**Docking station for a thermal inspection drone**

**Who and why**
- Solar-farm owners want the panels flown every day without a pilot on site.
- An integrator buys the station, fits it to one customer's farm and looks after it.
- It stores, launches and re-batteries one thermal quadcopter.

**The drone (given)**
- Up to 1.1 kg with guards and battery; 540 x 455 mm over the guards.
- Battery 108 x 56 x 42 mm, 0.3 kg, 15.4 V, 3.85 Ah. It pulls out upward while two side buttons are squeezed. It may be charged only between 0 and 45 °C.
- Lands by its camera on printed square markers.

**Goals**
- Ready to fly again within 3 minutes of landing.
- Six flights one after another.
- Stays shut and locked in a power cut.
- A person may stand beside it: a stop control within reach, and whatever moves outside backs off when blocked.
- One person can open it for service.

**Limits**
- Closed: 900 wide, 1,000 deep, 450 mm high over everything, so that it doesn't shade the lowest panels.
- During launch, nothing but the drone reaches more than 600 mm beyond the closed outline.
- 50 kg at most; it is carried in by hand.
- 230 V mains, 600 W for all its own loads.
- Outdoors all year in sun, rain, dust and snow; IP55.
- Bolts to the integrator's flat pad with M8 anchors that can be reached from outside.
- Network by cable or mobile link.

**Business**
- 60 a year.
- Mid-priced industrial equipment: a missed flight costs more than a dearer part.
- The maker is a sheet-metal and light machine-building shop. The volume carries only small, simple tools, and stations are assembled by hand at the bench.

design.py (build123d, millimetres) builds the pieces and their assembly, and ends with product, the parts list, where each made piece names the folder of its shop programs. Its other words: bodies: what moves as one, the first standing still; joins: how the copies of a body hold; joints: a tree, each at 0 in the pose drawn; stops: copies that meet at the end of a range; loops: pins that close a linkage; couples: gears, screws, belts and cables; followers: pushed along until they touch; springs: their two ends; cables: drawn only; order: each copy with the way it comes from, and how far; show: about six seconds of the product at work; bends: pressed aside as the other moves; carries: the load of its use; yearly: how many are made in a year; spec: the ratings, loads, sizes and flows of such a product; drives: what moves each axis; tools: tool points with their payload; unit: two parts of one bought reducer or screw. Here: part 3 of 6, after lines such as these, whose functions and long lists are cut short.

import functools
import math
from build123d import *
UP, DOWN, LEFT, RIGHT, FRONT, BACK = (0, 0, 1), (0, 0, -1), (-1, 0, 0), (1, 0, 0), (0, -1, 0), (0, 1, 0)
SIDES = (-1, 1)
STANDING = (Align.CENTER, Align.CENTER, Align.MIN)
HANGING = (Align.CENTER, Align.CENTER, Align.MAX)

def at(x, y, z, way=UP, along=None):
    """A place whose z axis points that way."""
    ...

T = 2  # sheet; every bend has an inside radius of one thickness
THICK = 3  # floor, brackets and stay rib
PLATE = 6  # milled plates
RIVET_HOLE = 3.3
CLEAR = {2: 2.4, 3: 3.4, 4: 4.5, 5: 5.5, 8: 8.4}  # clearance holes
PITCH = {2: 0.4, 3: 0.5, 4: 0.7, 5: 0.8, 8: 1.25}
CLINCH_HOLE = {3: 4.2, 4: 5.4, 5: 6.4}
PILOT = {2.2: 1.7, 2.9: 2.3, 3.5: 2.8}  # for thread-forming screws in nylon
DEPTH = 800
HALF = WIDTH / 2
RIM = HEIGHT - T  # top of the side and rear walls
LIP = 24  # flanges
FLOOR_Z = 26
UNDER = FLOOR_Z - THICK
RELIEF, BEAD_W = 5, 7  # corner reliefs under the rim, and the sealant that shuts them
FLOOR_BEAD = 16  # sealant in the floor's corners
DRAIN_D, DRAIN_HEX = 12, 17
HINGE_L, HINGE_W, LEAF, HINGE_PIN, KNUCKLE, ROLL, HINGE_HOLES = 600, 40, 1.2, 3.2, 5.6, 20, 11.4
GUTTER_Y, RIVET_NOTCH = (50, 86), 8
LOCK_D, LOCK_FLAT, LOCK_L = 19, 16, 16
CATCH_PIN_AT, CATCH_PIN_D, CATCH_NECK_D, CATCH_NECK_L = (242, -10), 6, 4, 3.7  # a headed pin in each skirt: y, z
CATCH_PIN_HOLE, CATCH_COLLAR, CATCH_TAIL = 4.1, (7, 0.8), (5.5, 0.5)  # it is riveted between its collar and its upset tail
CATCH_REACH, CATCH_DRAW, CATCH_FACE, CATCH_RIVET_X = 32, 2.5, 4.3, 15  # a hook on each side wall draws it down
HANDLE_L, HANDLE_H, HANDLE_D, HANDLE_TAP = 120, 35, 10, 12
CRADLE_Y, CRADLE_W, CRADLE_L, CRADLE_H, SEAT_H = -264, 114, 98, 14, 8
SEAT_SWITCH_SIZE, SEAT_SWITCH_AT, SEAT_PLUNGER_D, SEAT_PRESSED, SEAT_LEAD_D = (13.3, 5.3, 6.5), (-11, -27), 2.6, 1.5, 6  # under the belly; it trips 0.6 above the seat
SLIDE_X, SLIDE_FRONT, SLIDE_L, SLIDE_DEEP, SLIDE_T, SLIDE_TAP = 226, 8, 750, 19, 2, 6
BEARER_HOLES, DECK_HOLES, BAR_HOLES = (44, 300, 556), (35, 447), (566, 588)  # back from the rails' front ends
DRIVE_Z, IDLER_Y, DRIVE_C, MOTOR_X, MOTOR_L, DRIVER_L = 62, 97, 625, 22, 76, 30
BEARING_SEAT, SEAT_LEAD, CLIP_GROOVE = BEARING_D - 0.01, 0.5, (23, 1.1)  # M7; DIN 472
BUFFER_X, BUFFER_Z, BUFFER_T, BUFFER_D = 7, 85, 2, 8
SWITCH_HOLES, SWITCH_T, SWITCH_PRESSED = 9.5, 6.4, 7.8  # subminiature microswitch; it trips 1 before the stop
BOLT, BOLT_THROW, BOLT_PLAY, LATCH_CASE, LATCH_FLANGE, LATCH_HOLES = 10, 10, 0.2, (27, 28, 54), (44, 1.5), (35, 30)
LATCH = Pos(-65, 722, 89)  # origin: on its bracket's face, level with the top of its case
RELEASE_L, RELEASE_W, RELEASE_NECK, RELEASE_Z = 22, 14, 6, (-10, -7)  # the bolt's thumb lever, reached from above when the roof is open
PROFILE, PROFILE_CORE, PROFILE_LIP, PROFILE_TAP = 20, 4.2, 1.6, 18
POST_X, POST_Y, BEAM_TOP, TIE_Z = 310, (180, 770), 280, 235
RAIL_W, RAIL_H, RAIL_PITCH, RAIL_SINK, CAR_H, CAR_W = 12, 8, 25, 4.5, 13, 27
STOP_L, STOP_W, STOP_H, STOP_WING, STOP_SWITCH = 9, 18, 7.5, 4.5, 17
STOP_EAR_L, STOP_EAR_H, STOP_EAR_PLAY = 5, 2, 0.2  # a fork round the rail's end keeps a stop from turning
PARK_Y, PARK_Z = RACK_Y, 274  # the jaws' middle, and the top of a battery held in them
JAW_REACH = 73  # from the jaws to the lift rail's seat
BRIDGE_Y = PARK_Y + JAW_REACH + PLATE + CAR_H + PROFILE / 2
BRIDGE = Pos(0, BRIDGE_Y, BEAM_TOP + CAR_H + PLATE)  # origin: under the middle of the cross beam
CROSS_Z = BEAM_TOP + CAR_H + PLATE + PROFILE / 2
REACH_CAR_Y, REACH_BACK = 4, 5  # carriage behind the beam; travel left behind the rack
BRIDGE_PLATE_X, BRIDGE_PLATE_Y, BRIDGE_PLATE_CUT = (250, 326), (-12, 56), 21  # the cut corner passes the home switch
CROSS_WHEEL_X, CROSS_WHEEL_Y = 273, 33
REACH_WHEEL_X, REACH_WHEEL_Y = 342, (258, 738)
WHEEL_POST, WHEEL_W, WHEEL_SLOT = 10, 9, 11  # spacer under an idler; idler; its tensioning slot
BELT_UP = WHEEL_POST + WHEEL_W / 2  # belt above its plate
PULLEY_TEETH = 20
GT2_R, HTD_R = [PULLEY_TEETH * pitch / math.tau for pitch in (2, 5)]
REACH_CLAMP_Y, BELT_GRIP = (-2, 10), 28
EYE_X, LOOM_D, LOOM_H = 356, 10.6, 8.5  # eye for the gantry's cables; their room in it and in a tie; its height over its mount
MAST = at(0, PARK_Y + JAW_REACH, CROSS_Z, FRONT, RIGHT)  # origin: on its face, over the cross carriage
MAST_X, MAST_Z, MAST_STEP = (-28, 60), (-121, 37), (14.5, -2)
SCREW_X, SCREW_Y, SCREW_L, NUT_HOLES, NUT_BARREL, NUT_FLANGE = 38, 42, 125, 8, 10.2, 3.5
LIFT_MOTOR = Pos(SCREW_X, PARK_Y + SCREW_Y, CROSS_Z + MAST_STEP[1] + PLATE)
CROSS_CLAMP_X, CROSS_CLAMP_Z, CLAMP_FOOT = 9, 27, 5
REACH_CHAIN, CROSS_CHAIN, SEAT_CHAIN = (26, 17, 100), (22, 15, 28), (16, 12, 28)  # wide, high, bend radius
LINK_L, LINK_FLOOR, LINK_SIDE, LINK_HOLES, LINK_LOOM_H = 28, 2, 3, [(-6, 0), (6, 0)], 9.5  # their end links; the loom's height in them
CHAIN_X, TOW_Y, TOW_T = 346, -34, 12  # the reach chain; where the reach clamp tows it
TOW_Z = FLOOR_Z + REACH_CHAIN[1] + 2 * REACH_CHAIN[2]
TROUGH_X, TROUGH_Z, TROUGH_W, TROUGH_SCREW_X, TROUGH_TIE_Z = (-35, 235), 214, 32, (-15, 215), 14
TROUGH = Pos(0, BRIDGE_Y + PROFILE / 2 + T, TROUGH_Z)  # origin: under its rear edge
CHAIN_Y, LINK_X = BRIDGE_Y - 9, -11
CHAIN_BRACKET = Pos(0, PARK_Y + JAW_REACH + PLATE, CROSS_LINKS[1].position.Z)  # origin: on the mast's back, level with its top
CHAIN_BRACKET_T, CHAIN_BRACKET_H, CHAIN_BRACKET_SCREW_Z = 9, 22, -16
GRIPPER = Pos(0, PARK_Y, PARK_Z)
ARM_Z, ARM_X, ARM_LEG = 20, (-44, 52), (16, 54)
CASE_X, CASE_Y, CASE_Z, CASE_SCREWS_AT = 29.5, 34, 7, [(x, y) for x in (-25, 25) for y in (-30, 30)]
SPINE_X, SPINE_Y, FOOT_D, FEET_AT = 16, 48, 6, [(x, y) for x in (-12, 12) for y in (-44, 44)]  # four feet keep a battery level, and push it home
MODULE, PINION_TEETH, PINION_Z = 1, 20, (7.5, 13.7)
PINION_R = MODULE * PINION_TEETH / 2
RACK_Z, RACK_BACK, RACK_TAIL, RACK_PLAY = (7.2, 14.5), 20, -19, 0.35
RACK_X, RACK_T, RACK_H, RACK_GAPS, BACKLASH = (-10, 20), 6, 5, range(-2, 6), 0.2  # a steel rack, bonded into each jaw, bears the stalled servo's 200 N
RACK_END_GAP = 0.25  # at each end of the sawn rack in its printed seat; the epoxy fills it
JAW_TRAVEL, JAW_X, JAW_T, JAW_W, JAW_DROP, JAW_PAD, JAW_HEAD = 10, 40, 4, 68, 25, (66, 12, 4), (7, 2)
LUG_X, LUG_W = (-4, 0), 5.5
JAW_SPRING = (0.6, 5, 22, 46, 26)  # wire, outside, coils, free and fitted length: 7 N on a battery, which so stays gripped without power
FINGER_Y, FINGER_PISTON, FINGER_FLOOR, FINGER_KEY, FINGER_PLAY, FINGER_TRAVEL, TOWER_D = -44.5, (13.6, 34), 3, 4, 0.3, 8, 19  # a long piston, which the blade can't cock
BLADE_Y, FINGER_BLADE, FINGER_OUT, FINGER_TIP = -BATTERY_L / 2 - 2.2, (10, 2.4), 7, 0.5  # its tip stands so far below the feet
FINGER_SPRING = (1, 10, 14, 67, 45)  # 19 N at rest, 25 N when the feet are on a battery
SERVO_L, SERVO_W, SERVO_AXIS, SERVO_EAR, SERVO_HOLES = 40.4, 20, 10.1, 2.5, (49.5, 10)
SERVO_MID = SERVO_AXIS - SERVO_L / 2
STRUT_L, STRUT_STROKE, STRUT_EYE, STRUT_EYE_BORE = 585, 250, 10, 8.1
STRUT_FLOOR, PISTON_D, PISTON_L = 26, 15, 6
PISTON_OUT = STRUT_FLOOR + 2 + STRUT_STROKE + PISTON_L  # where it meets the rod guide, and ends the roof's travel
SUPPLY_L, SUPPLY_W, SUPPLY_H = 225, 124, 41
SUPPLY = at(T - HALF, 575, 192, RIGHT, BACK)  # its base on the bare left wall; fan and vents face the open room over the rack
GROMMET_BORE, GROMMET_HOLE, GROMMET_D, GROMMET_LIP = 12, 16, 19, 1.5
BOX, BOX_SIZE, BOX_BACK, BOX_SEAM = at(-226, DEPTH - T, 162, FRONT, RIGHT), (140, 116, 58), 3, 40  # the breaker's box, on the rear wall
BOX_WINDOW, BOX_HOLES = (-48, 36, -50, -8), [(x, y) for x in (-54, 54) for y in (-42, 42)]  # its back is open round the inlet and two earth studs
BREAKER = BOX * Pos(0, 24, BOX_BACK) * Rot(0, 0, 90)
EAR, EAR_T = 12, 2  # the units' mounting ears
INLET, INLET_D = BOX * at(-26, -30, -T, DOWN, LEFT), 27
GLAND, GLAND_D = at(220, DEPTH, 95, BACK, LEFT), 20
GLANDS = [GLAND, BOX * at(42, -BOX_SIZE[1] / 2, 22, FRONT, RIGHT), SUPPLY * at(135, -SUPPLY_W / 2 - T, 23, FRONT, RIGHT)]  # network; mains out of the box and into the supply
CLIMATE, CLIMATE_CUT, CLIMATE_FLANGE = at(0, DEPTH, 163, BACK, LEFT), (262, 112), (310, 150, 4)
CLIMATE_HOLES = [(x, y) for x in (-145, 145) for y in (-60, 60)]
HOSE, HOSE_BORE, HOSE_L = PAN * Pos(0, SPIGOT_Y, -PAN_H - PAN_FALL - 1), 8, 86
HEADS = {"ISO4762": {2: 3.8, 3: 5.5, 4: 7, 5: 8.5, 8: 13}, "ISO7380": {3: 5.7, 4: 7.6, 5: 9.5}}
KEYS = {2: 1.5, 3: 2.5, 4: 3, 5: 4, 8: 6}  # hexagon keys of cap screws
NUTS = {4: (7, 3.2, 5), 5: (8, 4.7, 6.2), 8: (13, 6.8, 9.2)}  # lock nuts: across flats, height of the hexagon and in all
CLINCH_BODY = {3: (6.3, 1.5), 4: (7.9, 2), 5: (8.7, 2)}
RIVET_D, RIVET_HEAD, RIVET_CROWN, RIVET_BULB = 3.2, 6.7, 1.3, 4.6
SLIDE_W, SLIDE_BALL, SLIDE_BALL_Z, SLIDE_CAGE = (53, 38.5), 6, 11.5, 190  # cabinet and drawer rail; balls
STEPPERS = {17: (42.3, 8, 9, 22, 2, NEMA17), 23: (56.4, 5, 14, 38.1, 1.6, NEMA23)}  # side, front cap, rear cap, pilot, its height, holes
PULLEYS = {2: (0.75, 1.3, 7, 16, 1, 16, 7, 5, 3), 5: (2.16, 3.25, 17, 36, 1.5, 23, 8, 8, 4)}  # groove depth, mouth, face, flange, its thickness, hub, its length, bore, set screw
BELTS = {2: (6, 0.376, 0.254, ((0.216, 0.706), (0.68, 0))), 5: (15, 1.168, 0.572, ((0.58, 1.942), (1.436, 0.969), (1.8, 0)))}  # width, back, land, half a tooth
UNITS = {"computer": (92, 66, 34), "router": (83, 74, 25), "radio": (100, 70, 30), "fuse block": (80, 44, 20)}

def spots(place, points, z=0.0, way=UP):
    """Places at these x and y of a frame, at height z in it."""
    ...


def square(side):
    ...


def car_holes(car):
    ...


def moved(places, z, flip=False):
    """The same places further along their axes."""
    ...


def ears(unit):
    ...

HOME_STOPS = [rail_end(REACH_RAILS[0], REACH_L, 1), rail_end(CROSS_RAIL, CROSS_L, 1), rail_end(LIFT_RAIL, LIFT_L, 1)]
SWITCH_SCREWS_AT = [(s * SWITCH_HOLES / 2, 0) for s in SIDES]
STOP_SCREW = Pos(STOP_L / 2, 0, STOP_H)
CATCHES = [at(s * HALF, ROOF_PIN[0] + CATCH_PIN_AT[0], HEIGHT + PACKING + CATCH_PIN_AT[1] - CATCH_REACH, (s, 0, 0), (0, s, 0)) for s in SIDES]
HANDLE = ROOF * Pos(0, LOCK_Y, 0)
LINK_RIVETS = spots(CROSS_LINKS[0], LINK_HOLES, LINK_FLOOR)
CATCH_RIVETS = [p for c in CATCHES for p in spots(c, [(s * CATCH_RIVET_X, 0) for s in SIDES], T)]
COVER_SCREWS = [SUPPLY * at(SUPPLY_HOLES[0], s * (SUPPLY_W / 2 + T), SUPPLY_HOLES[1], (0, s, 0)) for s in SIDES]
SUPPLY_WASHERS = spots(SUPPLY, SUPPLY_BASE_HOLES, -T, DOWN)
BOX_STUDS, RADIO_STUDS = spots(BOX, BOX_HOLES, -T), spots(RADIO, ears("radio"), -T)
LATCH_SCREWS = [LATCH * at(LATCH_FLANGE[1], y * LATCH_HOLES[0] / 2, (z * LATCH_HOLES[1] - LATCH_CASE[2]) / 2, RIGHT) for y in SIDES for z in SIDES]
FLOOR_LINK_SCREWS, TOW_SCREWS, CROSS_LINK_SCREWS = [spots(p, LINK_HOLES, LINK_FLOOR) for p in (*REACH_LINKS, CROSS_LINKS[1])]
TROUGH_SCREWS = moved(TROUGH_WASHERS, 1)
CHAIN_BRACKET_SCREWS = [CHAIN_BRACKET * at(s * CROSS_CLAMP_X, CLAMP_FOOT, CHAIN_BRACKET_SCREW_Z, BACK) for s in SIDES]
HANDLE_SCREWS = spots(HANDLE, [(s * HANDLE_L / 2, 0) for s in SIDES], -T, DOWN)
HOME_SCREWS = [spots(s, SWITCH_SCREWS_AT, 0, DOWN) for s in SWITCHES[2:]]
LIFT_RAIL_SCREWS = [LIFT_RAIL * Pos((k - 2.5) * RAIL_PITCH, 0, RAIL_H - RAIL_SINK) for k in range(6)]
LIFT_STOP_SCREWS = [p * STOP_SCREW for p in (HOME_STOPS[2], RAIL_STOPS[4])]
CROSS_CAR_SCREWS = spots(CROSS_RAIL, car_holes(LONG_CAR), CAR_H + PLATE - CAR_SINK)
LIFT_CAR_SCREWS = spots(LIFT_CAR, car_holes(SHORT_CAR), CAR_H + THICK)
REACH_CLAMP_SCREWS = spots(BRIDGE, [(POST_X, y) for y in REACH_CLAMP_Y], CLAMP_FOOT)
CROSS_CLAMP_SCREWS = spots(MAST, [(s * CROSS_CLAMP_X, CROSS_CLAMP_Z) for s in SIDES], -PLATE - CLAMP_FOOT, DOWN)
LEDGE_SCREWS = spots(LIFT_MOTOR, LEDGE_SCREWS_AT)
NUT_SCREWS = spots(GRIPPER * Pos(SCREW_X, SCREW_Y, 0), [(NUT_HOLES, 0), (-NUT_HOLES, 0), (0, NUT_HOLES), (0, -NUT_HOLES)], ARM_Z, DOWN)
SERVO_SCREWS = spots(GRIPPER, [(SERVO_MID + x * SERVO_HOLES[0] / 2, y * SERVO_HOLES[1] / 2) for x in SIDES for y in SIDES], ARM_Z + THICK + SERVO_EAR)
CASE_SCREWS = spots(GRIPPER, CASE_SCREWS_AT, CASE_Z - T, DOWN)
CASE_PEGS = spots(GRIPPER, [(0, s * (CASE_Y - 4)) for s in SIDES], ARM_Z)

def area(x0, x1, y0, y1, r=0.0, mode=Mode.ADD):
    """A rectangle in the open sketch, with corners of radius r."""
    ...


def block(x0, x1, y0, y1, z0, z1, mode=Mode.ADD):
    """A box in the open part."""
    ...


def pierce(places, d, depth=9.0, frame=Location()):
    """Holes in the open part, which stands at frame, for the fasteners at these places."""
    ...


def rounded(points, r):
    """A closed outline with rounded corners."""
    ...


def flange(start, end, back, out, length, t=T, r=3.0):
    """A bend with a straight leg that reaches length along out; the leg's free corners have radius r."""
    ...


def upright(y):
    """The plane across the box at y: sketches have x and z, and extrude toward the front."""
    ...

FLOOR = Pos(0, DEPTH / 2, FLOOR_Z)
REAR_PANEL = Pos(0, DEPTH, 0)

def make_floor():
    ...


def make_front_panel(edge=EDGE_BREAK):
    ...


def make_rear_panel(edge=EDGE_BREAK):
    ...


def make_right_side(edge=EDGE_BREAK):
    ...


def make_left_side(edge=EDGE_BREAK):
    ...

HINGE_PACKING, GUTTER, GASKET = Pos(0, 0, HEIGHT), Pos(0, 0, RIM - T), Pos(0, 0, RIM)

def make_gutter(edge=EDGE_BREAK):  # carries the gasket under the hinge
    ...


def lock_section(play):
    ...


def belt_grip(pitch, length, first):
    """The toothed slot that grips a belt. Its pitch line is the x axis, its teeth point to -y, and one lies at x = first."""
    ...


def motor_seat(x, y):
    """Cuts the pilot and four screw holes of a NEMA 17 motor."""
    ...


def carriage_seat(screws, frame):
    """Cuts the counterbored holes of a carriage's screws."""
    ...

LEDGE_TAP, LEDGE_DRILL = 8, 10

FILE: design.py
def make_mast():
    """Rides on the cross carriage; carries the lift rail and, on its step, the lift motor."""
    (x0, x1), (z0, z1), (sx, sz) = MAST_X, MAST_Z, MAST_STEP
    with BuildPart() as plate:
        with BuildSketch() as face:
            Polygon((-16, z0), (16, z0), (x1, sz - 40), (x1, sz), (sx, sz), (sx, z1), (x0, z1), (x0, -20), align=None)
            fillet(face.vertices().filter_by(lambda v: abs(v.X - sx) + abs(v.Y - sz) < 1), 4.5)
            fillet(face.vertices().filter_by(lambda v: v.Y > z1 - 1 or v.Y < -10), 3)
        extrude(amount=-PLATE)
        carriage_seat(CROSS_CAR_SCREWS, MAST)
        pierce(LIFT_RAIL_SCREWS + LIFT_STOP_SCREWS + CROSS_CLAMP_SCREWS + CHAIN_BRACKET_SCREWS, 3, 15, MAST)  # M3
        pierce(HOME_SCREWS[2], CLEAR[3], 20, MAST)  # room for the tips of the switch's screws
        pierce(moved(LEDGE_SCREWS, -PLATE), 3, LEDGE_TAP, MAST)
        pierce(moved(LEDGE_SCREWS, -PLATE), 3 - PITCH[3], LEDGE_DRILL - 0.7, MAST)
    return plate.part


def make_motor_ledge():
    rear = JAW_REACH + PLATE + 0.5 - SCREW_Y
    with BuildPart() as plate:
        with BuildSketch():
            add(rounded([(-19, -22), (22, -22), (22, rear), (-14, rear), (-19, 22)], 3))
        extrude(amount=-PLATE)
        motor_seat(0, 0)
        pierce(LEDGE_SCREWS, CLEAR[3], frame=LIFT_MOTOR)
    return plate.part


def stop_fork():
    """Adds the two ears that lie beside the rail, under its carriage."""
    for s in SIDES:
        block(-STOP_EAR_L, 2, s * (RAIL_W / 2 + STOP_EAR_PLAY), s * STOP_W / 2, 0, STOP_EAR_H)


def make_rail_stop():
    with BuildPart() as stop:
        with BuildSketch():
            area(0, STOP_L, -STOP_W / 2, STOP_W / 2, r=1)
        extrude(amount=STOP_H)
        stop_fork()
        pierce([STOP_SCREW], CLEAR[3])
    return stop.part


def make_home_stop():
    """A rail stop with a wing for the home switch."""
    with BuildPart() as stop:
        with BuildSketch():
            area(0, STOP_L, -STOP_W / 2, STOP_SWITCH - 10.2, r=1)
        extrude(amount=STOP_H)
        with BuildSketch():
            area(1, SWITCH_PRESSED + 4, 3, STOP_SWITCH + 10, r=1)
        extrude(amount=STOP_WING)
        stop_fork()
        pierce([STOP_SCREW], CLEAR[3])
        pierce(HOME_SCREWS[0], PILOT[2.2], 12, HOME_STOPS[0])
    return stop.part


REACH_CLAMP = BRIDGE * Pos(POST_X, REACH_CAR_Y, 0)
CROSS_CLAMP = Pos(0, PARK_Y + JAW_REACH + PLATE, CROSS_Z)


def make_reach_clamp():
    belt_x, belt_z = REACH_WHEEL_X - GT2_R - POST_X, BELT_UP - CAR_H
    inner, tow = BRIDGE_PLATE_X[1] - POST_X + 0.5, TOW_Z - REACH_CLAMP.position.Z
    with BuildPart() as clamp:
        with BuildSketch():
            area(-6, belt_x + 5, -BELT_GRIP / 2, BELT_GRIP / 2, r=2)
        extrude(amount=CLAMP_FOOT)
        with BuildSketch():
            area(inner, belt_x + 5, -BELT_GRIP / 2, BELT_GRIP / 2, r=2)
        extrude(amount=belt_z - 11.5)
        with BuildSketch(Plane.XY.offset(belt_z - 11.5)):
            with Locations((EYE_X - POST_X, 0)):
                Circle(7.5)
                area(belt_x + POST_X - EYE_X, 0, -7.5, 7.5)
                Circle(LOOM_D / 2, mode=Mode.SUBTRACT)  # grips the loom
        extrude(amount=7)
        with BuildSketch(Plane.YZ.offset(inner)):  # the arm that tows the chain
            Polygon((-BELT_GRIP / 2 + 2, belt_z - 11.5), (TOW_Y - LINK_L / 2, tow + TOW_T), (TOW_Y - LINK_L / 2, tow), (TOW_Y + LINK_L / 2, tow),
                    (BELT_GRIP / 2 - 2, belt_z - 25), (BELT_GRIP / 2 - 2, belt_z - 11.5), align=None)
        extrude(amount=CLAMP_FOOT + 1)
        block(inner, CHAIN_X - POST_X + 7, TOW_Y - LINK_L / 2, TOW_Y + LINK_L / 2, tow, tow + TOW_T)
        pierce(TOW_SCREWS, PILOT[3.5], TOW_T + LINK_FLOOR + 1, REACH_CLAMP)
        with BuildSketch(Plane.XY.offset(belt_z - 3.2)):
            with Locations(Location((belt_x, 0), 90)):
                add(belt_grip(2, BELT_GRIP, REACH_WHEEL_Y[0] + 1 - BRIDGE_Y - REACH_CAR_Y))
        extrude(amount=10, mode=Mode.SUBTRACT)
        pierce(REACH_CLAMP_SCREWS, CLEAR[3], frame=REACH_CLAMP)
    return clamp.part


def make_cross_clamp():
    belt_y, belt_z, arm = CAR_H + PROFILE / 2 + CROSS_WHEEL_Y - GT2_R, BELT_UP - PROFILE / 2, CAR_W / 2 + 1
    with BuildPart() as clamp:
        with BuildSketch(Plane.YZ):
            Polygon((0, arm), (belt_y - 7, arm), (belt_y - 7, belt_z - 3.5), (belt_y + 5, belt_z - 3.5), (belt_y + 5, arm + 7), (CLAMP_FOOT, arm + 7),
                    (CLAMP_FOOT, CROSS_CLAMP_Z + 6), (0, CROSS_CLAMP_Z + 6), align=None)
        extrude(amount=BELT_GRIP / 2, both=True)
        with BuildSketch(Plane.XY.offset(belt_z + 3.2)):
            with Locations(Location((0, belt_y), 180)):
                add(belt_grip(2, BELT_GRIP, 1 - CROSS_WHEEL_X))
        extrude(amount=-10, mode=Mode.SUBTRACT)
        pierce(CROSS_CLAMP_SCREWS, CLEAR[3], 6, CROSS_CLAMP)
    return clamp.part


def make_chain_trough():
    (x0, x1), top = TROUGH_X, CROSS_Z + PROFILE / 2 - TROUGH_Z
    with BuildPart() as trough:
        with BuildSketch(upright(0)) as web:
            area(x0, x1, T, top)
            fillet(web.vertices().group_by(Axis.Y)[-1], 3)
            area(x0 + 40, x1 - 40, 34, top - 34, r=8, mode=Mode.SUBTRACT)
        extrude(amount=T)
        add(flange((x0, 0, -T), (x1, 0, -T), UP, FRONT, TROUGH_W))
        pierce(TROUGH_SCREWS, CLEAR[5], frame=TROUGH)
        pierce(LINK_RIVETS, RIVET_HOLE, frame=TROUGH)
    return trough.part


def make_chain_bracket():
    """On the mast's back; it tows the cross chain."""
    reach = CHAIN_Y + CROSS_CHAIN[0] / 2 - CHAIN_BRACKET.position.Y
    with BuildPart() as bracket:
        block(LINK_X - LINK_L / 2, CROSS_CLAMP_X + 5, 0, CLAMP_FOOT, -CHAIN_BRACKET_H, 0)
        block(LINK_X - LINK_L / 2, LINK_X + LINK_L / 2, 0, reach, -CHAIN_BRACKET_T, 0)
        pierce(CHAIN_BRACKET_SCREWS, CLEAR[3], CLAMP_FOOT + 1, CHAIN_BRACKET)
        pierce(CROSS_LINK_SCREWS, PILOT[2.9], CHAIN_BRACKET_T + LINK_FLOOR + 1, CHAIN_BRACKET)
    return bracket.part


# ---- Gripper
def make_lift_arm():
    """Of steel, so that the finger's push tilts the jaws by only 0.3 degrees."""
    rear = JAW_REACH - CAR_H
    with BuildPart() as arm:
        with BuildSketch(Plane.XY.offset(ARM_Z)) as plate:
            Polygon((ARM_X[0], -CASE_Y), (CASE_X + 2, -CASE_Y), (ARM_X[1], SCREW_Y - 12), (ARM_X[1], rear - 2 * THICK),
                    (-ARM_LEG[0], rear - 2 * THICK), (ARM_X[0], CASE_Y - 2), align=None)
            fillet(plate.vertices().filter_by(lambda v: abs(v.X + ARM_LEG[0]) > 1 or v.Y < 0), 4)
            with Locations((SERVO_MID, 0)):
                Rectangle(SERVO_L + 0.6, SERVO_W + 0.6, mode=Mode.SUBTRACT)
            with Locations((SCREW_X, SCREW_Y)):
                Circle(NUT_BARREL / 2 + 0.1, mode=Mode.SUBTRACT)
        extrude(amount=THICK)
        add(flange((-ARM_LEG[0], rear, ARM_Z), (ARM_LEG[0], rear, ARM_Z), FRONT, UP, ARM_LEG[1] - ARM_Z, THICK))
        pierce(LIFT_CAR_SCREWS, CLEAR[3], 4, GRIPPER)
        pierce(NUT_SCREWS + CASE_PEGS, CLEAR[3], frame=GRIPPER)
        pierce(SERVO_SCREWS + CASE_SCREWS, 3, 20, GRIPPER)  # M3
    return arm.part


def make_gripper_case():
    spring_top, nose = CASE_Z + FINGER_FLOOR + FINGER_SPRING[-1], FINGER_Y - TOWER_D / 2
    with BuildPart() as case:
        with BuildSketch(Plane.XY.offset(CASE_Z)):
            RectangleRounded(2 * CASE_X, 2 * CASE_Y, 3)
            area(-SPINE_X, SPINE_X, nose, SPINE_Y, r=3)
        extrude(amount=ARM_Z - CASE_Z)
        with BuildSketch():
            with Locations(*FEET_AT):
                Circle(FOOT_D / 2)
        extrude(amount=CASE_Z)
        with Locations((0, FINGER_Y, ARM_Z)):
            Cylinder(TOWER_D / 2, spring_top + 3 - ARM_Z, align=STANDING)
        with Locations(*[GRIPPER.inverse() * p for p in CASE_PEGS]):
            Cone(1.6, 1.3, THICK, align=STANDING)  # they locate it on the arm
        with BuildSketch(Plane.XY.offset(CASE_Z)):
            Circle(PINION_R + 2 * MODULE)
            area(-CASE_X, 0, -PINION_R, PINION_R)
            for s in SIDES:
                area(-CASE_X, CASE_X, s * (PINION_R - MODULE - RACK_PLAY), s * (RACK_BACK + RACK_PLAY))
                area(s * (LUG_X[0] - JAW_TRAVEL), s * (LUG_X[1] + JAW_SPRING[-1]), s * RACK_BACK, s * (RACK_BACK + LUG_W + RACK_PLAY))  # for the jaw's lug and spring
        extrude(amount=RACK_Z[1] + RACK_PLAY - CASE_Z, mode=Mode.SUBTRACT)
        for s in SIDES:
            block(s * LUG_X[1], s * (LUG_X[1] + JAW_SPRING[-1]), s * (RACK_BACK + RACK_PLAY), s * (RACK_BACK + LUG_W + RACK_PLAY), RACK_Z[1] - 0.8, ARM_Z)  # ends the jaw's opening
        block(-CASE_X, SERVO_MID + SERVO_HOLES[0] / 2 + 3, -SERVO_W / 2 - 0.4, SERVO_W / 2 + 0.4, PINION_Z[1] - 0.4, ARM_Z, Mode.SUBTRACT)
        with BuildSketch(Plane.XY.offset(CASE_Z)):
            with Locations((0, FINGER_Y)):
                Circle(FINGER_PISTON[0] / 2 + FINGER_PLAY)
            area(-FINGER_KEY / 2 - FINGER_PLAY, FINGER_KEY / 2 + FINGER_PLAY, nose - 1, FINGER_Y)
        extrude(amount=FINGER_PISTON[1] + FINGER_TRAVEL, mode=Mode.SUBTRACT)
        with Locations((0, FINGER_Y, spring_top)):
            Cylinder(FINGER_SPRING[1] / 2 + FINGER_PLAY, FINGER_SPRING[-1], align=HANGING, mode=Mode.SUBTRACT)
        pierce(CASE_SCREWS, CLEAR[3], 20, GRIPPER)
    return case.part


def make_gripper_cover():
    with BuildPart() as cover:
        with BuildSketch(Plane.XY.offset(CASE_Z)):
            RectangleRounded(2 * CASE_X, 2 * CASE_Y, 3)
            area(-FINGER_PISTON[0] / 2, FINGER_PISTON[0] / 2, FINGER_Y - TOWER_D / 2, 0, r=3)  # the finger rests on it
            Circle(4, mode=Mode.SUBTRACT)
        extrude(amount=-T)
        pierce(CASE_SCREWS, CLEAR[3], frame=GRIPPER)
    return cover.part


def make_jaw():
    with BuildPart() as jaw:
        with BuildSketch(Plane.XY.offset(RACK_Z[0])):
            area(RACK_TAIL, JAW_X + JAW_T, PINION_R - MODULE, RACK_BACK)
            area(*LUG_X, RACK_BACK, RACK_BACK + LUG_W)
            area(RACK_X[0] - RACK_END_GAP, RACK_X[1] + RACK_END_GAP, 0, PINION_R - MODULE + RACK_H, mode=Mode.SUBTRACT)  # the rack's seat
        extrude(amount=RACK_Z[1] - RACK_Z[0])
        block(JAW_X, JAW_X + JAW_HEAD[0], -JAW_W / 2, JAW_W / 2, JAW_HEAD[1], RACK_Z[1])
        with BuildSketch(Plane.YZ.offset(JAW_X)) as finger:
            area(-JAW_W / 2, JAW_W / 2, -JAW_DROP, RACK_Z[0])
            fillet(finger.vertices().group_by(Axis.Y)[0], 2)
        extrude(amount=JAW_T)
    return jaw.part


def make_jaw_rack():
    pitch, lean = math.pi * MODULE, math.tan(math.radians(20))
    mouth, root = [(pitch / 2 + BACKLASH) / 2 + k * MODULE * lean for k in (1, -1.25)]
    with BuildPart() as rack:
        with BuildSketch():
            area(*RACK_X, -MODULE, RACK_H - MODULE)
            with Locations(*[(k * pitch, 0) for k in RACK_GAPS]):
                Polygon((-mouth, -MODULE), (mouth, -MODULE), (root, 1.25 * MODULE), (-root, 1.25 * MODULE), align=None, mode=Mode.SUBTRACT)
        extrude(amount=RACK_T / 2, both=True)
    return rack.part


def make_jaw_pad():
    with BuildPart() as pad:
        with BuildSketch():
            RectangleRounded(*JAW_PAD[:2], 2)
        extrude(amount=JAW_PAD[2])
    return pad.part


def make_button_finger():
    (d, h), ahead = FINGER_PISTON, BLADE_Y - FINGER_Y
    with BuildPart() as finger:
        with BuildSketch(Plane.XY.offset(h)):
            with Locations((0, ahead)):
                Rectangle(*FINGER_BLADE)
        extrude(amount=-h - CASE_Z - FINGER_OUT)
        chamfer(finger.edges().group_by(Axis.Z)[0], FINGER_TIP)
        with BuildSketch():
            Circle(d / 2)
            area(-FINGER_KEY / 2, FINGER_KEY / 2, ahead, 0)
        extrude(amount=h)
        with Locations((0, 0, FINGER_FLOOR)):
            Cylinder(FINGER_SPRING[1] / 2 + FINGER_PLAY, h, align=STANDING, mode=Mode.SUBTRACT)
    return finger.part


def coil_spring(wire, outside, coils, free, fitted):
    with BuildPart() as spring:
        Cylinder(outside / 2, fitted, align=STANDING)
        Hole(outside / 2 - wire)
    return spring.part


def make_finger_spring():
    return coil_spring(*FINGER_SPRING)


def make_jaw_spring():
    return coil_spring(*JAW_SPRING)


# ---- Bought fasteners
def hexagon(across, z, height):
    """A hexagonal prism from z up."""
    with BuildPart() as prism:
        with BuildSketch(Plane.XY.offset(z)):
            RegularPolygon(across / 2, 6, major_radius=False)
        extrude(amount=height)
    return prism.part


def disc(d, z0, z1, mode=Mode.ADD):
    """A cylinder on the z axis of the open part."""
    with Locations((0, 0, (z0 + z1) / 2)):
        Cylinder(d / 2, abs(z1 - z0), mode=mode)


@functools.cache
def make_screw(standard, d, length):
    with BuildPart() as screw:
        if standard == "ISO4762":
            disc(HEADS[standard][d], 0, d)
            chamfer(screw.edges().group_by(Axis.Z)[-1], 0.08 * d)
            add(hexagon(KEYS[d], 0.45 * d, d), mode=Mode.SUBTRACT)
        elif standard == "ISO4026":
            disc(d, 0, -length)
            add(hexagon(d / 2, -0.5 * d, d), mode=Mode.SUBTRACT)
            return screw.part
        else:
            head, high = (HEADS[standard][d], 0.55 * d) if standard == "ISO7380" else (1.9 * d, 0.83 * d)
            with BuildSketch(Plane.XZ):
                with BuildLine():
                    Polyline((head / 4, high), (0, high), (0, 0), (head / 2, 0), (head / 2, 0.15 * high))
                    RadiusArc((head / 2, 0.15 * high), (head / 4, high), -0.6 * head)
                make_face()
            revolve(axis=Axis.Z)
            add(hexagon(0.6 * d, 0.3 * high, d), mode=Mode.SUBTRACT)
        disc(d, 0, -length)
        chamfer(screw.edges().group_by(Axis.Z)[0], 0.12 * d)
    return screw.part


def make_lock_nut(d):
    across, high, crown = NUTS[d]
    with BuildPart() as nut:
        add(hexagon(across, 0, high))
        disc(0.94 * across, high, crown)
        Hole(d / 2)
    return nut.part


def make_ring(bore, outside, length):
    """A washer, spacer or bearing ring."""
    with BuildPart() as ring:
        disc(outside, 0, length)
        Hole(bore / 2)
    return ring.part


def make_clinch_nut(d):
    with BuildPart() as nut:
        disc(CLINCH_BODY[d][0], 0, CLINCH_BODY[d][1])
        disc(CLINCH_HOLE[d], 0, -0.9)
        Hole(d / 2)
    return nut.part


def make_stud():
    with BuildPart() as stud:
        disc(4, 0, 12)
    return stud.part


def make_slot_nut(d):
    with BuildPart() as nut:
        block(-2.9, 6.4, -5, 5, 0, -3.1)
        chamfer(nut.edges().filter_by(Axis.X).group_by(Axis.Z)[0], 1)
        block(-2.9, 6.4, -2.9, 2.9, 0, 1.3)
        Hole(d / 2)
        with Locations((4.5, 0, -3)):
            Sphere(1.45)  # the sprung ball that holds it where it is put
    return nut.part


@functools.cache
def make_rivet(grip):
    r = RIVET_D / 2
    with BuildPart() as rivet:
        with BuildSketch(Plane.XZ):
            with BuildLine():
                Polyline((RIVET_HEAD / 2, 0.45), (RIVET_HEAD / 2, 0), (r, 0), (r, -grip), (RIVET_BULB / 2, -grip), (RIVET_BULB / 2, -grip - r), (r, -grip - RIVET_D),
                         (0, -grip - RIVET_D), (0, 0.4), (1, 0.4), (1, RIVET_CROWN))
                RadiusArc((1, RIVET_CROWN), (RIVET_HEAD / 2, 0.45), 5)
            make_face()
        revolve(axis=Axis.Z)
    return rivet.part


def sealant(side, wall, end, *sheets):
    """Shuts the relief in one upper corner, and the slit beside the side wall's lip from there to end."""
    x, inward = side * (HALF - LIP - 0.5), math.copysign(1, end - wall)
    with BuildPart() as bead:
        block(x, side * (HALF - T), wall, wall + inward * (RELIEF + 1), RIM - RELIEF, RIM)
        block(x - BEAD_W / 2, x + BEAD_W / 2, wall, end, RIM - RELIEF, RIM)
        add([Pos(side * HALF, 0, 0) * (make_right_side if side > 0 else make_left_side)(edge=0), *sheets], mode=Mode.SUBTRACT)
    return bead.part


def make_front_sealant(side):
    return sealant(side, T, GUTTER_Y[1], make_front_panel(edge=0), GUTTER * make_gutter(edge=0))


def make_rear_sealant(side):
    return sealant(side, DEPTH - T, DEPTH - LIP, REAR_PANEL * make_rear_panel(edge=0))

def make_floor_sealant(side):
    """Shuts the floor's relief and the slot under the side wall's flange in one front corner, or in the rear corner opposite."""
    with BuildPart() as bead:
        block(side * (HALF - FLOOR_BEAD), side * HALF, T, FLOOR_BEAD, UNDER, FLOOR_Z + 3.5)
        add([FLOOR * make_floor(), Pos(side * HALF, 0, 0) * (make_right_side if side > 0 else make_left_side)(edge=0)], mode=Mode.SUBTRACT)
    return bead.part


def make_drain():
    """Lets water out through a labyrinth, and neither dust nor a jet in."""
    with BuildPart() as drain:
        add(hexagon(DRAIN_HEX, 0, 10))
        disc(DRAIN_D, 0, -THICK - 6)
        disc(5, 9, -THICK - 6, Mode.SUBTRACT)
        pierce([at(0, 0, z, RIGHT) for z in (8.5, -THICK - 0.5)], 2, DRAIN_HEX)
    return drain.part


def make_drain_nut():
    with BuildPart() as nut:
        add(hexagon(DRAIN_HEX, -THICK - 5, 5))
        disc(DRAIN_D, 0, -THICK - 5, Mode.SUBTRACT)
        block(-DRAIN_HEX, DRAIN_HEX, -1.5, 1.5, 0, -THICK - 2, Mode.SUBTRACT)  # the water's way under it
    return nut.part


def make_chain_link(chain, hole):
    """The end link of an energy chain, which goes on along x."""
    w, h, _ = chain
    with BuildPart() as link:
        with BuildSketch(Plane.XZ) as side:
            area(-LINK_L / 2, LINK_L / 2, 0, h)
            fillet(side.vertices().group_by(Axis.Y)[-1], h / 3)
        extrude(amount=w / 2, both=True)
        block(-LINK_L / 2, LINK_L / 2, LINK_SIDE - w / 2, w / 2 - LINK_SIDE, LINK_FLOOR, h, Mode.SUBTRACT)
        pierce(spots(Location(), LINK_HOLES), hole)
    return link.part


def make_earth_tag():
    with BuildPart() as tag:
        disc(8, 0, 0.8)
        block(0, 9, -2, 2, 0, 0.8)
        with Locations(at(9, 0, 2.5, RIGHT)):
            Cylinder(2.5, 10, align=STANDING)
        Hole(4.3 / 2)
    return tag.part


def make_circlip():
    with BuildPart() as clip:
        with BuildSketch():
            Circle(CLIP_GROOVE[0] / 2)
            with Locations((0.6, 0)):
                Circle(9.3, mode=Mode.SUBTRACT)
            area(0, CLIP_GROOVE[0], -2.5, 2.5, mode=Mode.SUBTRACT)
        extrude(amount=1)
    return clip.part


def make_cable_tie():
    """A tie on its adhesive mount; the cables run along x."""
    with BuildPart() as tie:
        block(-9.5, 9.5, -9.5, 9.5, 0, 2.5)
        with Locations(at(0, 0, LOOM_H, RIGHT)):
            Cylinder(LOOM_D / 2 + 1.2, 3.6)
            Cylinder(LOOM_D / 2, 3.6, mode=Mode.SUBTRACT)
    return tie.part


def make_buffer():
    with BuildPart() as buffer:
        Cone(0.42 * BUFFER_D, BUFFER_D / 2, BUFFER_T, align=HANGING)
    return buffer.part


def make_grommet(sheet):
    with BuildPart() as grommet:
        disc(GROMMET_HOLE, 0, -sheet)
        disc(GROMMET_D, 0, GROMMET_LIP)
        with Locations((0, 0, -sheet)):
            Cone(GROMMET_HOLE / 2 - 0.5, GROMMET_HOLE / 2 + 0.8, 2 * GROMMET_LIP, align=HANGING)  # snaps through the sheet
        Hole(GROMMET_BORE / 2)
    return grommet.part


def make_hose():
    """Its duckbill lets water out under the floor, and nothing in."""
    bill = GROMMET_BORE - HOSE_L
    with BuildPart() as hose:
        disc(GROMMET_BORE, 0, -HOSE_L)
        with BuildSketch(Plane.XZ):
            for s in SIDES:
                Polygon(*[(s * x, z) for x, z in ((1, -HOSE_L), (GROMMET_BORE, -HOSE_L), (GROMMET_BORE, bill), (GROMMET_BORE / 2 + 1, bill))][::s], align=None)
        extrude(amount=GROMMET_BORE, both=True, mode=Mode.SUBTRACT)
        disc(HOSE_BORE, 0, bill, Mode.SUBTRACT)
        block(-0.2, 0.2, -HOSE_BORE / 2 + 0.5, HOSE_BORE / 2 - 0.5, bill, -HOSE_L, Mode.SUBTRACT)
    return hose.part


# ---- Bought hinges, slides, rails and locks
def make_leaf(side, holes):
    """A leaf of a piano hinge, open flat. The pin runs along x, and is fast in the leaf at -y."""
    with BuildPart() as leaf:
        block(-HINGE_L / 2, HINGE_L / 2, 0, side * HINGE_W / 2, 0, LEAF)
        with Locations(at(0, 0, KNUCKLE / 2, RIGHT)):
            Cylinder(KNUCKLE / 2, HINGE_L)
        with Locations(*[((k + 0.5) * ROLL - HINGE_L / 2, side * 0.15, KNUCKLE / 2) for k in range(side < 0, HINGE_L // ROLL, 2)]):
            Box(ROLL + 0.2, KNUCKLE + 0.3, KNUCKLE + 0.1, mode=Mode.SUBTRACT)
        with Locations(at(0, 0, KNUCKLE / 2, RIGHT)):
            Cylinder(HINGE_PIN / 2 + 0.03 * (side > 0), HINGE_L, mode=Mode.SUBTRACT if side > 0 else Mode.ADD)
        pierce([at(x, side * HINGE_HOLES, 0) for x in holes], RIVET_HOLE, 2)
    return leaf.part


def slide_channel(width, web, lip, turned, back, front):
    """One rail of a drawer slide: a channel along x whose edges turn in over the balls."""
    inward = SLIDE_T if web < lip else -SLIDE_T
    with BuildPart() as rail:
        with BuildSketch(Plane.YZ.offset(back)):
            area(-width / 2, width / 2, web, lip)
            area(SLIDE_T + turned - width / 2, width / 2 - SLIDE_T - turned, web + inward, lip, mode=Mode.SUBTRACT)
            area(SLIDE_T - width / 2, width / 2 - SLIDE_T, web + inward, lip - inward, mode=Mode.SUBTRACT)
        extrude(amount=front - back)
    return rail.part


def ball_rows(x, length, play=0.0, mode=Mode.ADD):
    y = (sum(SLIDE_W) - 2 * SLIDE_T) / 4
    with Locations(*[at(x, s * y, SLIDE_BALL_Z, RIGHT) for s in SIDES]):
        Cylinder(SLIDE_BALL / 2 + play, length, mode=mode)


def tapped_collars(holes, z0, z1):
    with Locations(*[(-x, 0, (z0 + z1) / 2) for x in holes]):
        Cylinder(4, z1 - z0)
        Cylinder(2, z1 - z0, mode=Mode.SUBTRACT)


def make_cabinet_rail():
    with BuildPart() as rail:
        add(slide_channel(SLIDE_W[0], 0, SLIDE_DEEP - 1.8, 1.5, -SLIDE_L, 0))
        ball_rows(-SLIDE_CAGE / 2, SLIDE_CAGE)
        block(-SLIDE_L, 3 - SLIDE_L, -14, 14, 0, SLIDE_DEEP - 0.5)  # back stop
        tapped_collars(BEARER_HOLES, 0, SLIDE_TAP)
    return rail.part


def make_drawer_rail():
    with BuildPart() as rail:
        add(slide_channel(SLIDE_W[1], SLIDE_DEEP, 5.5, 0, 3 - SLIDE_L, 0))
        ball_rows(-SLIDE_L / 2, SLIDE_L, 0.05, Mode.SUBTRACT)
        tapped_collars(DECK_HOLES + BAR_HOLES, SLIDE_DEEP - SLIDE_TAP, SLIDE_DEEP)
    return rail.part


def rail_bar(length, play):
    w, waist = RAIL_W / 2 + play, RAIL_W / 2 - 1 + play
    half = [(w, -play), (w, 3.6), (waist, 4.6), (waist, 5.4), (w, 6.4), (w, RAIL_H + play)]
    with BuildPart() as bar:
        with BuildSketch(Plane.YZ):
            Polygon(*half, *[(-y, z) for y, z in half[::-1]], align=None)
        extrude(amount=length / 2, both=True)
    return bar.part


def make_rail(length):
    with BuildPart() as rail:
        add(rail_bar(length, 0))
        with Locations((0, 0, RAIL_H)):
            with GridLocations(RAIL_PITCH, 0, (length - 10) // RAIL_PITCH + 1, 1):
                CounterBoreHole(3.5 / 2, 3, RAIL_SINK)
    return rail.part


def make_carriage(car):
    with BuildPart() as carriage:
        block(-car[1] / 2, car[1] / 2, -CAR_W / 2, CAR_W / 2, 3, CAR_H)
        block(-car[0] / 2, car[0] / 2, 0.4 - CAR_W / 2, CAR_W / 2 - 0.4, 3, CAR_H - 0.5)  # end caps
        add(rail_bar(car[0], 0.05), mode=Mode.SUBTRACT)
        pierce(spots(Location(), car_holes(car), CAR_H), 3, 3.5)
    return carriage.part


def strut_eye(x, way):
    with Locations((x, 0, 0)):
        Cylinder(8, STRUT_EYE)
    block(x, x + 20 * way, -6, 6, -STRUT_EYE / 2, STRUT_EYE / 2)
    pierce([at(x, 0, 0)], STRUT_EYE_BORE)


def make_strut_tube():
    with BuildPart() as tube:
        with Locations(at(20, 0, 0, RIGHT)):
            Cylinder(9, 292, align=STANDING)
        fillet(tube.edges().filter_by(GeomType.CIRCLE), 2)
        with Locations(at(STRUT_FLOOR, 0, 0, RIGHT)):
            Cylinder(4.1, 286, align=STANDING, mode=Mode.SUBTRACT)
            Cylinder(PISTON_D / 2 + 0.1, PISTON_OUT - STRUT_FLOOR, align=STANDING, mode=Mode.SUBTRACT)
        strut_eye(0, 1)
    return tube.part


def make_strut_rod():
    with BuildPart() as rod:
        with Locations(at(STRUT_L - 20, 0, 0, LEFT)):
            Cylinder(4, STRUT_L - 20 - PISTON_OUT, align=STANDING)
        with Locations(at(PISTON_OUT, 0, 0, LEFT)):
            Cylinder(PISTON_D / 2, PISTON_L, align=STANDING)
        strut_eye(STRUT_L, -1)
    return rod.part


def make_lock_barrel():
    with BuildPart() as barrel:
        with BuildSketch():
            add(lock_section(0))
        extrude(amount=-LOCK_L)
        disc(23, 0, 2.5)
        chamfer(barrel.edges().group_by(Axis.Z)[-1], 1)
        Hole(6.55)
    return barrel.part


def make_lock_ring():
    with BuildPart() as nut:
        add(hexagon(22, -T - 3, 3))
        disc(LOCK_D, 0, -LOCK_L, Mode.SUBTRACT)
    return nut.part


def make_lock_plug():
    with BuildPart() as plug:
        disc(13, -LOCK_L - 0.2, 2.5)
        block(-1.15, 1.15, -3.9, 3.9, -13, 2.5, Mode.SUBTRACT)  # keyway
        block(-3.5, 3.5, -3.5, 3.5, -LOCK_L, -LOCK_L - 2.2)
    return plug.part


def make_lock_cam():
    with BuildPart() as cam:
        with BuildSketch(Plane.XY.offset(-LOCK_L - 0.2)):
            area(-8, 35, -8, 8, r=5)
            Rectangle(7, 7, mode=Mode.SUBTRACT)
        extrude(amount=-2)
        add(hexagon(11, -LOCK_L - 5.7, 3.5))  # its screw
    return cam.part


def make_catch_base():
    with BuildPart() as base:
        with BuildSketch():
            SlotCenterToCenter(2 * CATCH_RIVET_X, 14)
        extrude(amount=T)
        disc(12, T, CATCH_FACE)  # friction spring
        disc(6, CATCH_FACE, CATCH_FACE + T)
        disc(10, CATCH_FACE + T, CATCH_FACE + T + 1.5)
        pierce(CATCH_RIVETS[:2], RIVET_HOLE, frame=CATCHES[0])
    return base.part


def make_catch_hook():
    """Drawn open. A quarter turn takes its ramp over the pin."""
    r, mouth = CATCH_NECK_D / 2 + 0.2, CATCH_REACH / 2
    with BuildPart() as hook:
        with BuildSketch(Plane.XY.offset(CATCH_FACE)):
            add(rounded([(-24, -7), (CATCH_REACH + 9, -7), (CATCH_REACH + 8, mouth), (CATCH_REACH - 6, mouth), (14, 7), (-24, 7)], 3))
            Polygon((CATCH_REACH - r, 0), (CATCH_REACH + r, 0), (CATCH_REACH * math.cos(math.radians(30)) + r + CATCH_DRAW, mouth + 1), (14, mouth + 1), align=None, mode=Mode.SUBTRACT)
            with Locations((CATCH_REACH, 0)):
                Circle(r, mode=Mode.SUBTRACT)
            Circle(6.1 / 2, mode=Mode.SUBTRACT)
        extrude(amount=T)
        block(-21, -8, -7, T - 7, CATCH_FACE, CATCH_FACE + 11)  # thumb wing
    return hook.part


def make_catch_pin():
    with BuildPart() as pin:
        disc(CATCH_PIN_D, CATCH_NECK_L, CATCH_NECK_L + 1.3)
        fillet(pin.edges().group_by(Axis.Z)[-1], 0.8)
        disc(CATCH_NECK_D, 0, CATCH_NECK_L)
        disc(CATCH_COLLAR[0], 0, CATCH_COLLAR[1])
        disc(CATCH_PIN_HOLE, -T, 0)
        disc(CATCH_TAIL[0], -T - CATCH_TAIL[1], -T)
    return pin.part


def make_handle():
    with BuildPart() as handle:
        with BuildLine(Plane.XZ, mode=Mode.PRIVATE) as bow:
            FilletPolyline((-HANDLE_L / 2, 0), (-HANDLE_L / 2, HANDLE_H), (HANDLE_L / 2, HANDLE_H), (HANDLE_L / 2, 0), radius=12)
        with BuildSketch():
            with Locations((-HANDLE_L / 2, 0)):
                Circle(HANDLE_D / 2)
        sweep(path=bow.line)
        pierce(HANDLE_SCREWS, 5, T + HANDLE_TAP, HANDLE)
    return handle.part


def make_latch_case():
    w, l, h = LATCH_CASE
    with BuildPart() as case:
        block(0, w, -l / 2, l / 2, -h, 0)
        block(0, LATCH_FLANGE[1], -LATCH_FLANGE[0] / 2, LATCH_FLANGE[0] / 2, -h, 0)
        with Locations((w / 2, 0, 0)):
            Box(BOLT + 0.2, BOLT + 0.2, h - 14, align=HANGING, mode=Mode.SUBTRACT)
        with Locations((w / 2, 0, -4)):
            Box(BOLT + 4.4, BOLT + 4.4, BOLT_THROW + 2, align=HANGING, mode=Mode.SUBTRACT)
        block(0, w / 2, -RELEASE_NECK / 2 - 0.3, RELEASE_NECK / 2 + 0.3, RELEASE_Z[0] - BOLT_THROW - 0.5, RELEASE_Z[1] + 0.5, Mode.SUBTRACT)
        pierce(LATCH_SCREWS, CLEAR[3], 2, LATCH)
    return case.part


def make_latch_bolt():
    """Its bevel faces the front, so that the drawer also latches when it is pushed shut by hand."""
    x = LATCH_CASE[0] / 2
    with BuildPart() as bolt:
        block(x - BOLT / 2, x + BOLT / 2, -BOLT / 2, BOLT / 2, -28, BOLT_THROW + 1)
        chamfer(bolt.edges().filter_by(Axis.X).group_by(Axis.Z)[-1].sort_by(Axis.Y)[0], BOLT - 1)
        with Locations((x, 0, -4)):
            Box(BOLT + 4, BOLT + 4, 2, align=HANGING)  # the collar that ends its throw
        with BuildSketch(Plane.XY.offset(RELEASE_Z[0])):
            area(-RELEASE_L / 2, x, -RELEASE_NECK / 2, RELEASE_NECK / 2)
            area(-RELEASE_L, -THICK - 2, -RELEASE_W / 2, RELEASE_W / 2, r=3)  # thumb lever
        extrude(amount=RELEASE_Z[1] - RELEASE_Z[0])
    return bolt.part


# ---- Bought drives
def motor_block(frame, top, bottom):
    """A length of a stepper's body; frame 23 leaves room for the screws behind its flange."""
    side, front, *_, holes = STEPPERS[frame]
    with BuildPart() as body:
        block(-side / 2, side / 2, -side / 2, side / 2, top, bottom)
        chamfer(body.edges().filter_by(Axis.Z), 4)
        if frame == 23 and top <= -front:
            with BuildSketch():
                with Locations(*square(side)):
                    RectangleRounded(side - holes + 10, side - holes + 10, 4.8)
            extrude(amount=bottom, mode=Mode.SUBTRACT)
    return body.part


def make_motor_caps(frame, length, shaft):
    side, front, rear, pilot, high, holes = STEPPERS[frame]
    with BuildPart() as caps:
        add(motor_block(frame, 0, -front))
        add(motor_block(frame, rear - length, -length))
        disc(pilot, 0, high)
        disc(shaft + 0.1, high, 1 - front, Mode.SUBTRACT)
        pierce(spots(Location(), square(holes)), *((3, 4.5) if frame == 17 else (5.1, front)))
        block(-6, 6, -side / 2, 4 - side / 2, 2 - length, 7 - length, Mode.SUBTRACT)  # socket for the leads
    return caps.part


def make_motor_stator(frame, length):
    _, front, rear, *_ = STEPPERS[frame]
    return motor_block(frame, -front, rear - length)


def make_motor_driver():
    """The drawer motor's own encoder and driver, on its back."""
    side = STEPPERS[23][0]
    with BuildPart() as driver:
        add(motor_block(23, -MOTOR_L, -MOTOR_L - DRIVER_L))
        block(side / 2 - 4, side / 2, -10, 10, -MOTOR_L - 10, -MOTOR_L - 18, Mode.SUBTRACT)  # socket
    return driver.part


def make_motor_shaft(frame, d, length, flat=15):
    with BuildPart() as shaft:
        disc(d, 1.2 - STEPPERS[frame][1], length)
        chamfer(shaft.edges().group_by(Axis.Z)[-1], 0.06 * d)
        if flat:
            block(d / 2 - 0.5, d, -d, d, length - flat, length, Mode.SUBTRACT)
    return shaft.part


def make_lead_nut():
    with BuildPart() as nut:
        disc(NUT_BARREL, -10, NUT_FLANGE + 1.5)
        disc(22, 0, NUT_FLANGE)
        with PolarLocations(NUT_HOLES, 4):
            Hole(3 / 2)
        Hole(4.05)
    return nut.part


def toothed_rim(pitch, z):
    """The teeth and flanges of a timing pulley, from z up."""
    depth, mouth, face, rim, thick, *_ = PULLEYS[pitch]
    radius = PULLEY_TEETH * pitch / math.tau - BELTS[pitch][2]
    with BuildPart() as wheel:
        with BuildSketch(Plane.XY.offset(z + thick)):
            Circle(radius)
            with PolarLocations(radius, PULLEY_TEETH):
                SlotOverall(2 * depth, mouth, mode=Mode.SUBTRACT)
        extrude(amount=face)
        disc(rim, z, z + thick)
        disc(rim, z + thick + face, z + 2 * thick + face)
    return wheel.part


def make_pulley(pitch):
    *_, hub, long, bore, screw = PULLEYS[pitch]
    with BuildPart() as pulley:
        disc(hub, 0, long)
        add(toothed_rim(pitch, long))
        Hole(bore / 2)
        pierce([at(hub / 2, 0, long / 2, RIGHT), at(0, hub / 2, long / 2, BACK)], screw, hub / 2)
    return pulley.part


def make_small_idler():
    with BuildPart() as wheel:
        add(toothed_rim(2, 0))
        Hole(8.1 / 2)
        for z in (0, WHEEL_W):
            disc(11, z - 0.3, z + 0.3, Mode.SUBTRACT)
    return wheel.part


def make_belt(pitch, centres):
    """An endless timing belt round two equal pulleys, the first at the origin, the second on the x axis."""
    width, back, land, tooth = BELTS[pitch]
    r = PULLEY_TEETH * pitch / math.tau
    half = centres + math.pi * r

    def point(s, h):
        turns, s = divmod(s, half)
        a = max(s - centres, 0) / r
        x, y = min(s, centres) + (r + h) * math.sin(a), (r + h) * math.cos(a)
        return (centres - x, -y) if turns else (x, y)

    outline = [(-u, d) for u, d in tooth[::-1]] + list(tooth)
    inside = [point((k + 0.5) * pitch + u, -land - d) for k in range(round(2 * half / pitch)) for u, d in outline]
    with BuildPart() as belt:
        with BuildSketch(Plane.XY.offset(-width / 2), mode=Mode.PRIVATE) as loop:
            with Locations((centres / 2, 0)):
                SlotCenterToCenter(centres, 2 * (r + back))
        extrude(Face(loop.sketch.wire(), [Wire.make_polygon([(x, y, -width / 2) for x, y in inside])]), amount=width, dir=UP, clean=False)
    return belt.part


def make_servo_case():
    with BuildPart() as case:
        block(SERVO_AXIS - SERVO_L, SERVO_AXIS, -SERVO_W / 2, SERVO_W / 2, -26.7, 10)
        fillet(case.edges().filter_by(Axis.Z), 1)
        with BuildSketch():
            with Locations((SERVO_MID, 0)):
                RectangleRounded(54.5, SERVO_W, 1.6)
                with GridLocations(*SERVO_HOLES, 2, 2):
                    Circle(4.4 / 2, mode=Mode.SUBTRACT)
        extrude(amount=SERVO_EAR)
        disc(13, 10, 11.6)
        disc(6.1, 9.6, 11.6, Mode.SUBTRACT)
    return case.part


SPLINE_D, SPLINE_TOP = 5.9, 15.4


def spline(z0, z1, mode):
    """The servo's 25-tooth spline."""
    star = [(r * math.cos(k * math.pi / 25), r * math.sin(k * math.pi / 25)) for k, r in enumerate([SPLINE_D / 2, SPLINE_D / 2 - 0.3] * 25)]
    add(Solid.extrude(Face(Wire.make_polygon([(x, y, z0) for x, y in star])), (0, 0, z1 - z0)), mode=mode)


def make_servo_output():
    with BuildPart() as output:
        disc(SPLINE_D, 9.6, 11.7)
        spline(11.7, SPLINE_TOP, Mode.ADD)
        disc(3, SPLINE_TOP - 4.8, SPLINE_TOP, Mode.SUBTRACT)
    return output.part


def make_pinion():
    base = PINION_R * math.cos(math.radians(20))

    def half_angle(r):
        a = math.acos(min(base / r, 1))
        return (math.pi * MODULE / 4 - 0.03) / PINION_R + math.tan(math.radians(20)) - math.radians(20) - math.tan(a) + a

    radii = [PINION_R + k * MODULE for k in (-1.25, -0.6, -0.2, 0.2, 0.6, 1)]
    flanks = [(r, -half_angle(r)) for r in radii] + [(r, half_angle(r)) for r in radii[::-1]]
    high = PINION_Z[1] - PINION_Z[0]
    with BuildPart() as pinion:
        with BuildSketch():
            Polygon(*[(r * math.cos(a + k * math.tau / PINION_TEETH), r * math.sin(a + k * math.tau / PINION_TEETH)) for k in range(PINION_TEETH) for r, a in flanks], align=None)
            Circle(3.2 / 2, mode=Mode.SUBTRACT)
        extrude(amount=high)
        spline(ARM_Z + THICK + SERVO_EAR - SPLINE_TOP - PINION_Z[0], high, Mode.SUBTRACT)
    return pinion.part


# ---- Bought electrics
def make_switch():
    with BuildPart() as case:
        block(-9.9, 9.9, -2.9, 7.3, 0, SWITCH_T)
        for x in (-8, 0.8, 8):
            block(x - 0.25, x + 0.25, -9.3, -2.9, 1.6, 4.8)  # terminals
        pierce(spots(Location(), SWITCH_SCREWS_AT), 2.35)
    return case.part


def make_switch_lever():
    with BuildPart() as lever:
        with BuildSketch(Plane.XY.offset(1.4)):
            Polygon((-9.6, 7.3), (-7.6, 7.3), (7, 9.6), (7, 9.9), (-7.6, 7.6), (-9.6, 7.6), align=None)
        extrude(amount=3.6)
    return lever.part


def make_seat_switch():
    with BuildPart() as case:
        Box(*SEAT_SWITCH_SIZE, align=STANDING)
        disc(SEAT_PLUNGER_D + 0.1, 2, SEAT_H, Mode.SUBTRACT)
        disc(SEAT_PLUNGER_D + 1.2, 2, 3 + SEAT_PRESSED, Mode.SUBTRACT)
    return case.part


def make_seat_plunger():
    with BuildPart() as plunger:
        disc(SEAT_PLUNGER_D, 3, SEAT_H)
        fillet(plunger.edges().group_by(Axis.Z)[-1], 0.6)
        disc(SEAT_PLUNGER_D + 1, 2, 3)
    return plunger.part


def make_supply():
    x, y = SUPPLY_L / 2, SUPPLY_W / 2
    with BuildPart() as supply:
        block(-x, x - 17, -y, y, 0, SUPPLY_H)
        block(x - 17, x, -y, y, 0, 9)
        block(x - 17, x - 2.5, -44, 44, 9, 22)  # nine covered terminals
        with Locations((-68, 0, SUPPLY_H)):
            Hole(29, 1)  # fan
        with Locations((26, 0, SUPPLY_H)):
            with GridLocations(9, 0, 12, 1):
                Box(4, 96, 2, mode=Mode.SUBTRACT)  # vents
        pierce(COVER_SCREWS, 4, T + 5, SUPPLY)
        pierce(SUPPLY_WASHERS, 4, T + 6.5, SUPPLY)
    return supply.part


def mounting_ears(unit):
    """Adds a unit's two ears to the open part."""
    x = UNITS[unit][0] / 2 + EAR
    block(-x, x, -10, 10, 0, EAR_T)
    pierce(spots(Location(), ears(unit)), CLEAR[4])


def make_unit(unit):
    """A finned case with sockets in its end at +y."""
    w, l, h = UNITS[unit]
    with BuildPart() as case:
        block(-w / 2, w / 2, -l / 2, l / 2, 0, h)
        fillet(case.edges().filter_by(Axis.Z), 4)
        with Locations((0, 0, h)):
            with GridLocations(7, 0, w // 7 - 2, 1):
                Box(3.5, l, 6, mode=Mode.SUBTRACT)
        with Locations((0, l / 2, 11)):
            with GridLocations(18, 0, 4, 1):
                Box(13, 2, 8, mode=Mode.SUBTRACT)
        mounting_ears(unit)
    return case.part


def make_breaker():
    with BuildPart() as breaker:
        block(-29, 29, -17.5, 17.5, 0, 7.5)  # top-hat rail 35
        block(-29, 29, -12.5, 12.5, 2, 7.5, Mode.SUBTRACT)
        block(-18, 18, -41, 41, 7.5, 51)
        block(-18, 18, -22.5, 22.5, 51, 70)
        block(-14, 14, -4, 4, 70, 77)  # toggle
    return breaker.part


def box_half(outside, rim, skin):
    """Half of the breaker's box, from its closed face to its rim, with a boss for a screw in each corner."""
    w, h, _ = BOX_SIZE
    with BuildPart() as half:
        with BuildSketch(Plane.XY.offset(outside)):
            RectangleRounded(w, h, 5)
        extrude(amount=rim - outside)
        with BuildSketch(Plane.XY.offset(rim)):
            Rectangle(w - 2 * T, h - 2 * T)
            with GridLocations(w - 8, h - 8, 2, 2):
                Circle(6, mode=Mode.SUBTRACT)
        extrude(amount=outside + math.copysign(skin, rim - outside) - rim, mode=Mode.SUBTRACT)
    return half.part


def make_breaker_box():
    with BuildPart() as box:
        add(box_half(0, BOX_SEAM, BOX_BACK))
        with BuildSketch():
            area(*BOX_WINDOW, r=4)  # with a gasket round it
        extrude(amount=BOX_BACK, mode=Mode.SUBTRACT)
        pierce(BOX_STUDS, CLEAR[4], frame=BOX)
        pierce(GLANDS[1:2], GLAND_D + 0.3, 4, BOX)
    return box.part


def make_breaker_cover():
    w, h, face = BOX_SIZE
    with BuildPart() as cover:
        add(box_half(face, BOX_SEAM, T))
        with Locations(BOX.inverse() * BREAKER):
            with Locations((0, 0, face - BOX_BACK)):
                Box(48, 58, 28, align=STANDING)
                Box(44, 54, 52, mode=Mode.SUBTRACT)
        with Locations((0, 0, face)):
            with GridLocations(w - 10, h - 10, 2, 2):
                Cylinder(3, 1.5, align=STANDING)  # captive screws
    return cover.part


def make_fuse_block():
    with BuildPart() as bus:
        block(-40, 40, -22, 22, 0, 20)
        fillet(bus.edges().filter_by(Axis.Z), 3)
        with Locations((0, 0, 20)):
            with GridLocations(6.4, 0, 12, 1):
                Box(4, 16, 12, align=STANDING)  # blade fuses
        mounting_ears("fuse block")
    return bus.part


def make_climate_unit():
    (w, h), (fw, fh, ft) = CLIMATE_CUT, CLIMATE_FLANGE
    with BuildPart() as unit:
        with BuildSketch():
            RectangleRounded(fw, fh, 5)
        extrude(amount=ft)
        block(2 - w / 2, w / 2 - 2, 2 - h / 2, h / 2 - 2, -40, 0)  # cold side
        block(-w / 2, w / 2, 8 - fh / 2, fh / 2 - 8, ft, 75)  # hot side
        for z in (-40, 75):
            with Locations(*[(s * w / 4, 0, z) for s in SIDES]):
                Cylinder(46, 8, mode=Mode.SUBTRACT)  # fans
                Cylinder(16, 8)
        with Locations((0, 0, 40)):
            with GridLocations(10, fh - 16, 24, 2):
                Box(5, 10, 50, mode=Mode.SUBTRACT)  # air ways
        pierce(spots(Location(), CLIMATE_HOLES), CLEAR[5])
    return unit.part


def make_inlet():
    with BuildPart() as inlet:
        disc(38, 0, 4)
        disc(31, 4, 20)
        disc(INLET_D, 0, -14)
        disc(20, -14, -24)  # terminals
        disc(23, 4, 20, Mode.SUBTRACT)
        with Locations((0, 0, 4)):
            with PolarLocations(6, 3, -90):
                Cylinder(1.5, 12, align=STANDING)  # pins
    return inlet.part


def make_stop_button():
    with BuildPart() as button:
        disc(40, 20, 39)
        fillet(button.edges().group_by(Axis.Z)[-1], 8)
        disc(22, -13, 20)
        disc(29.5, 0, 11)
    return button.part
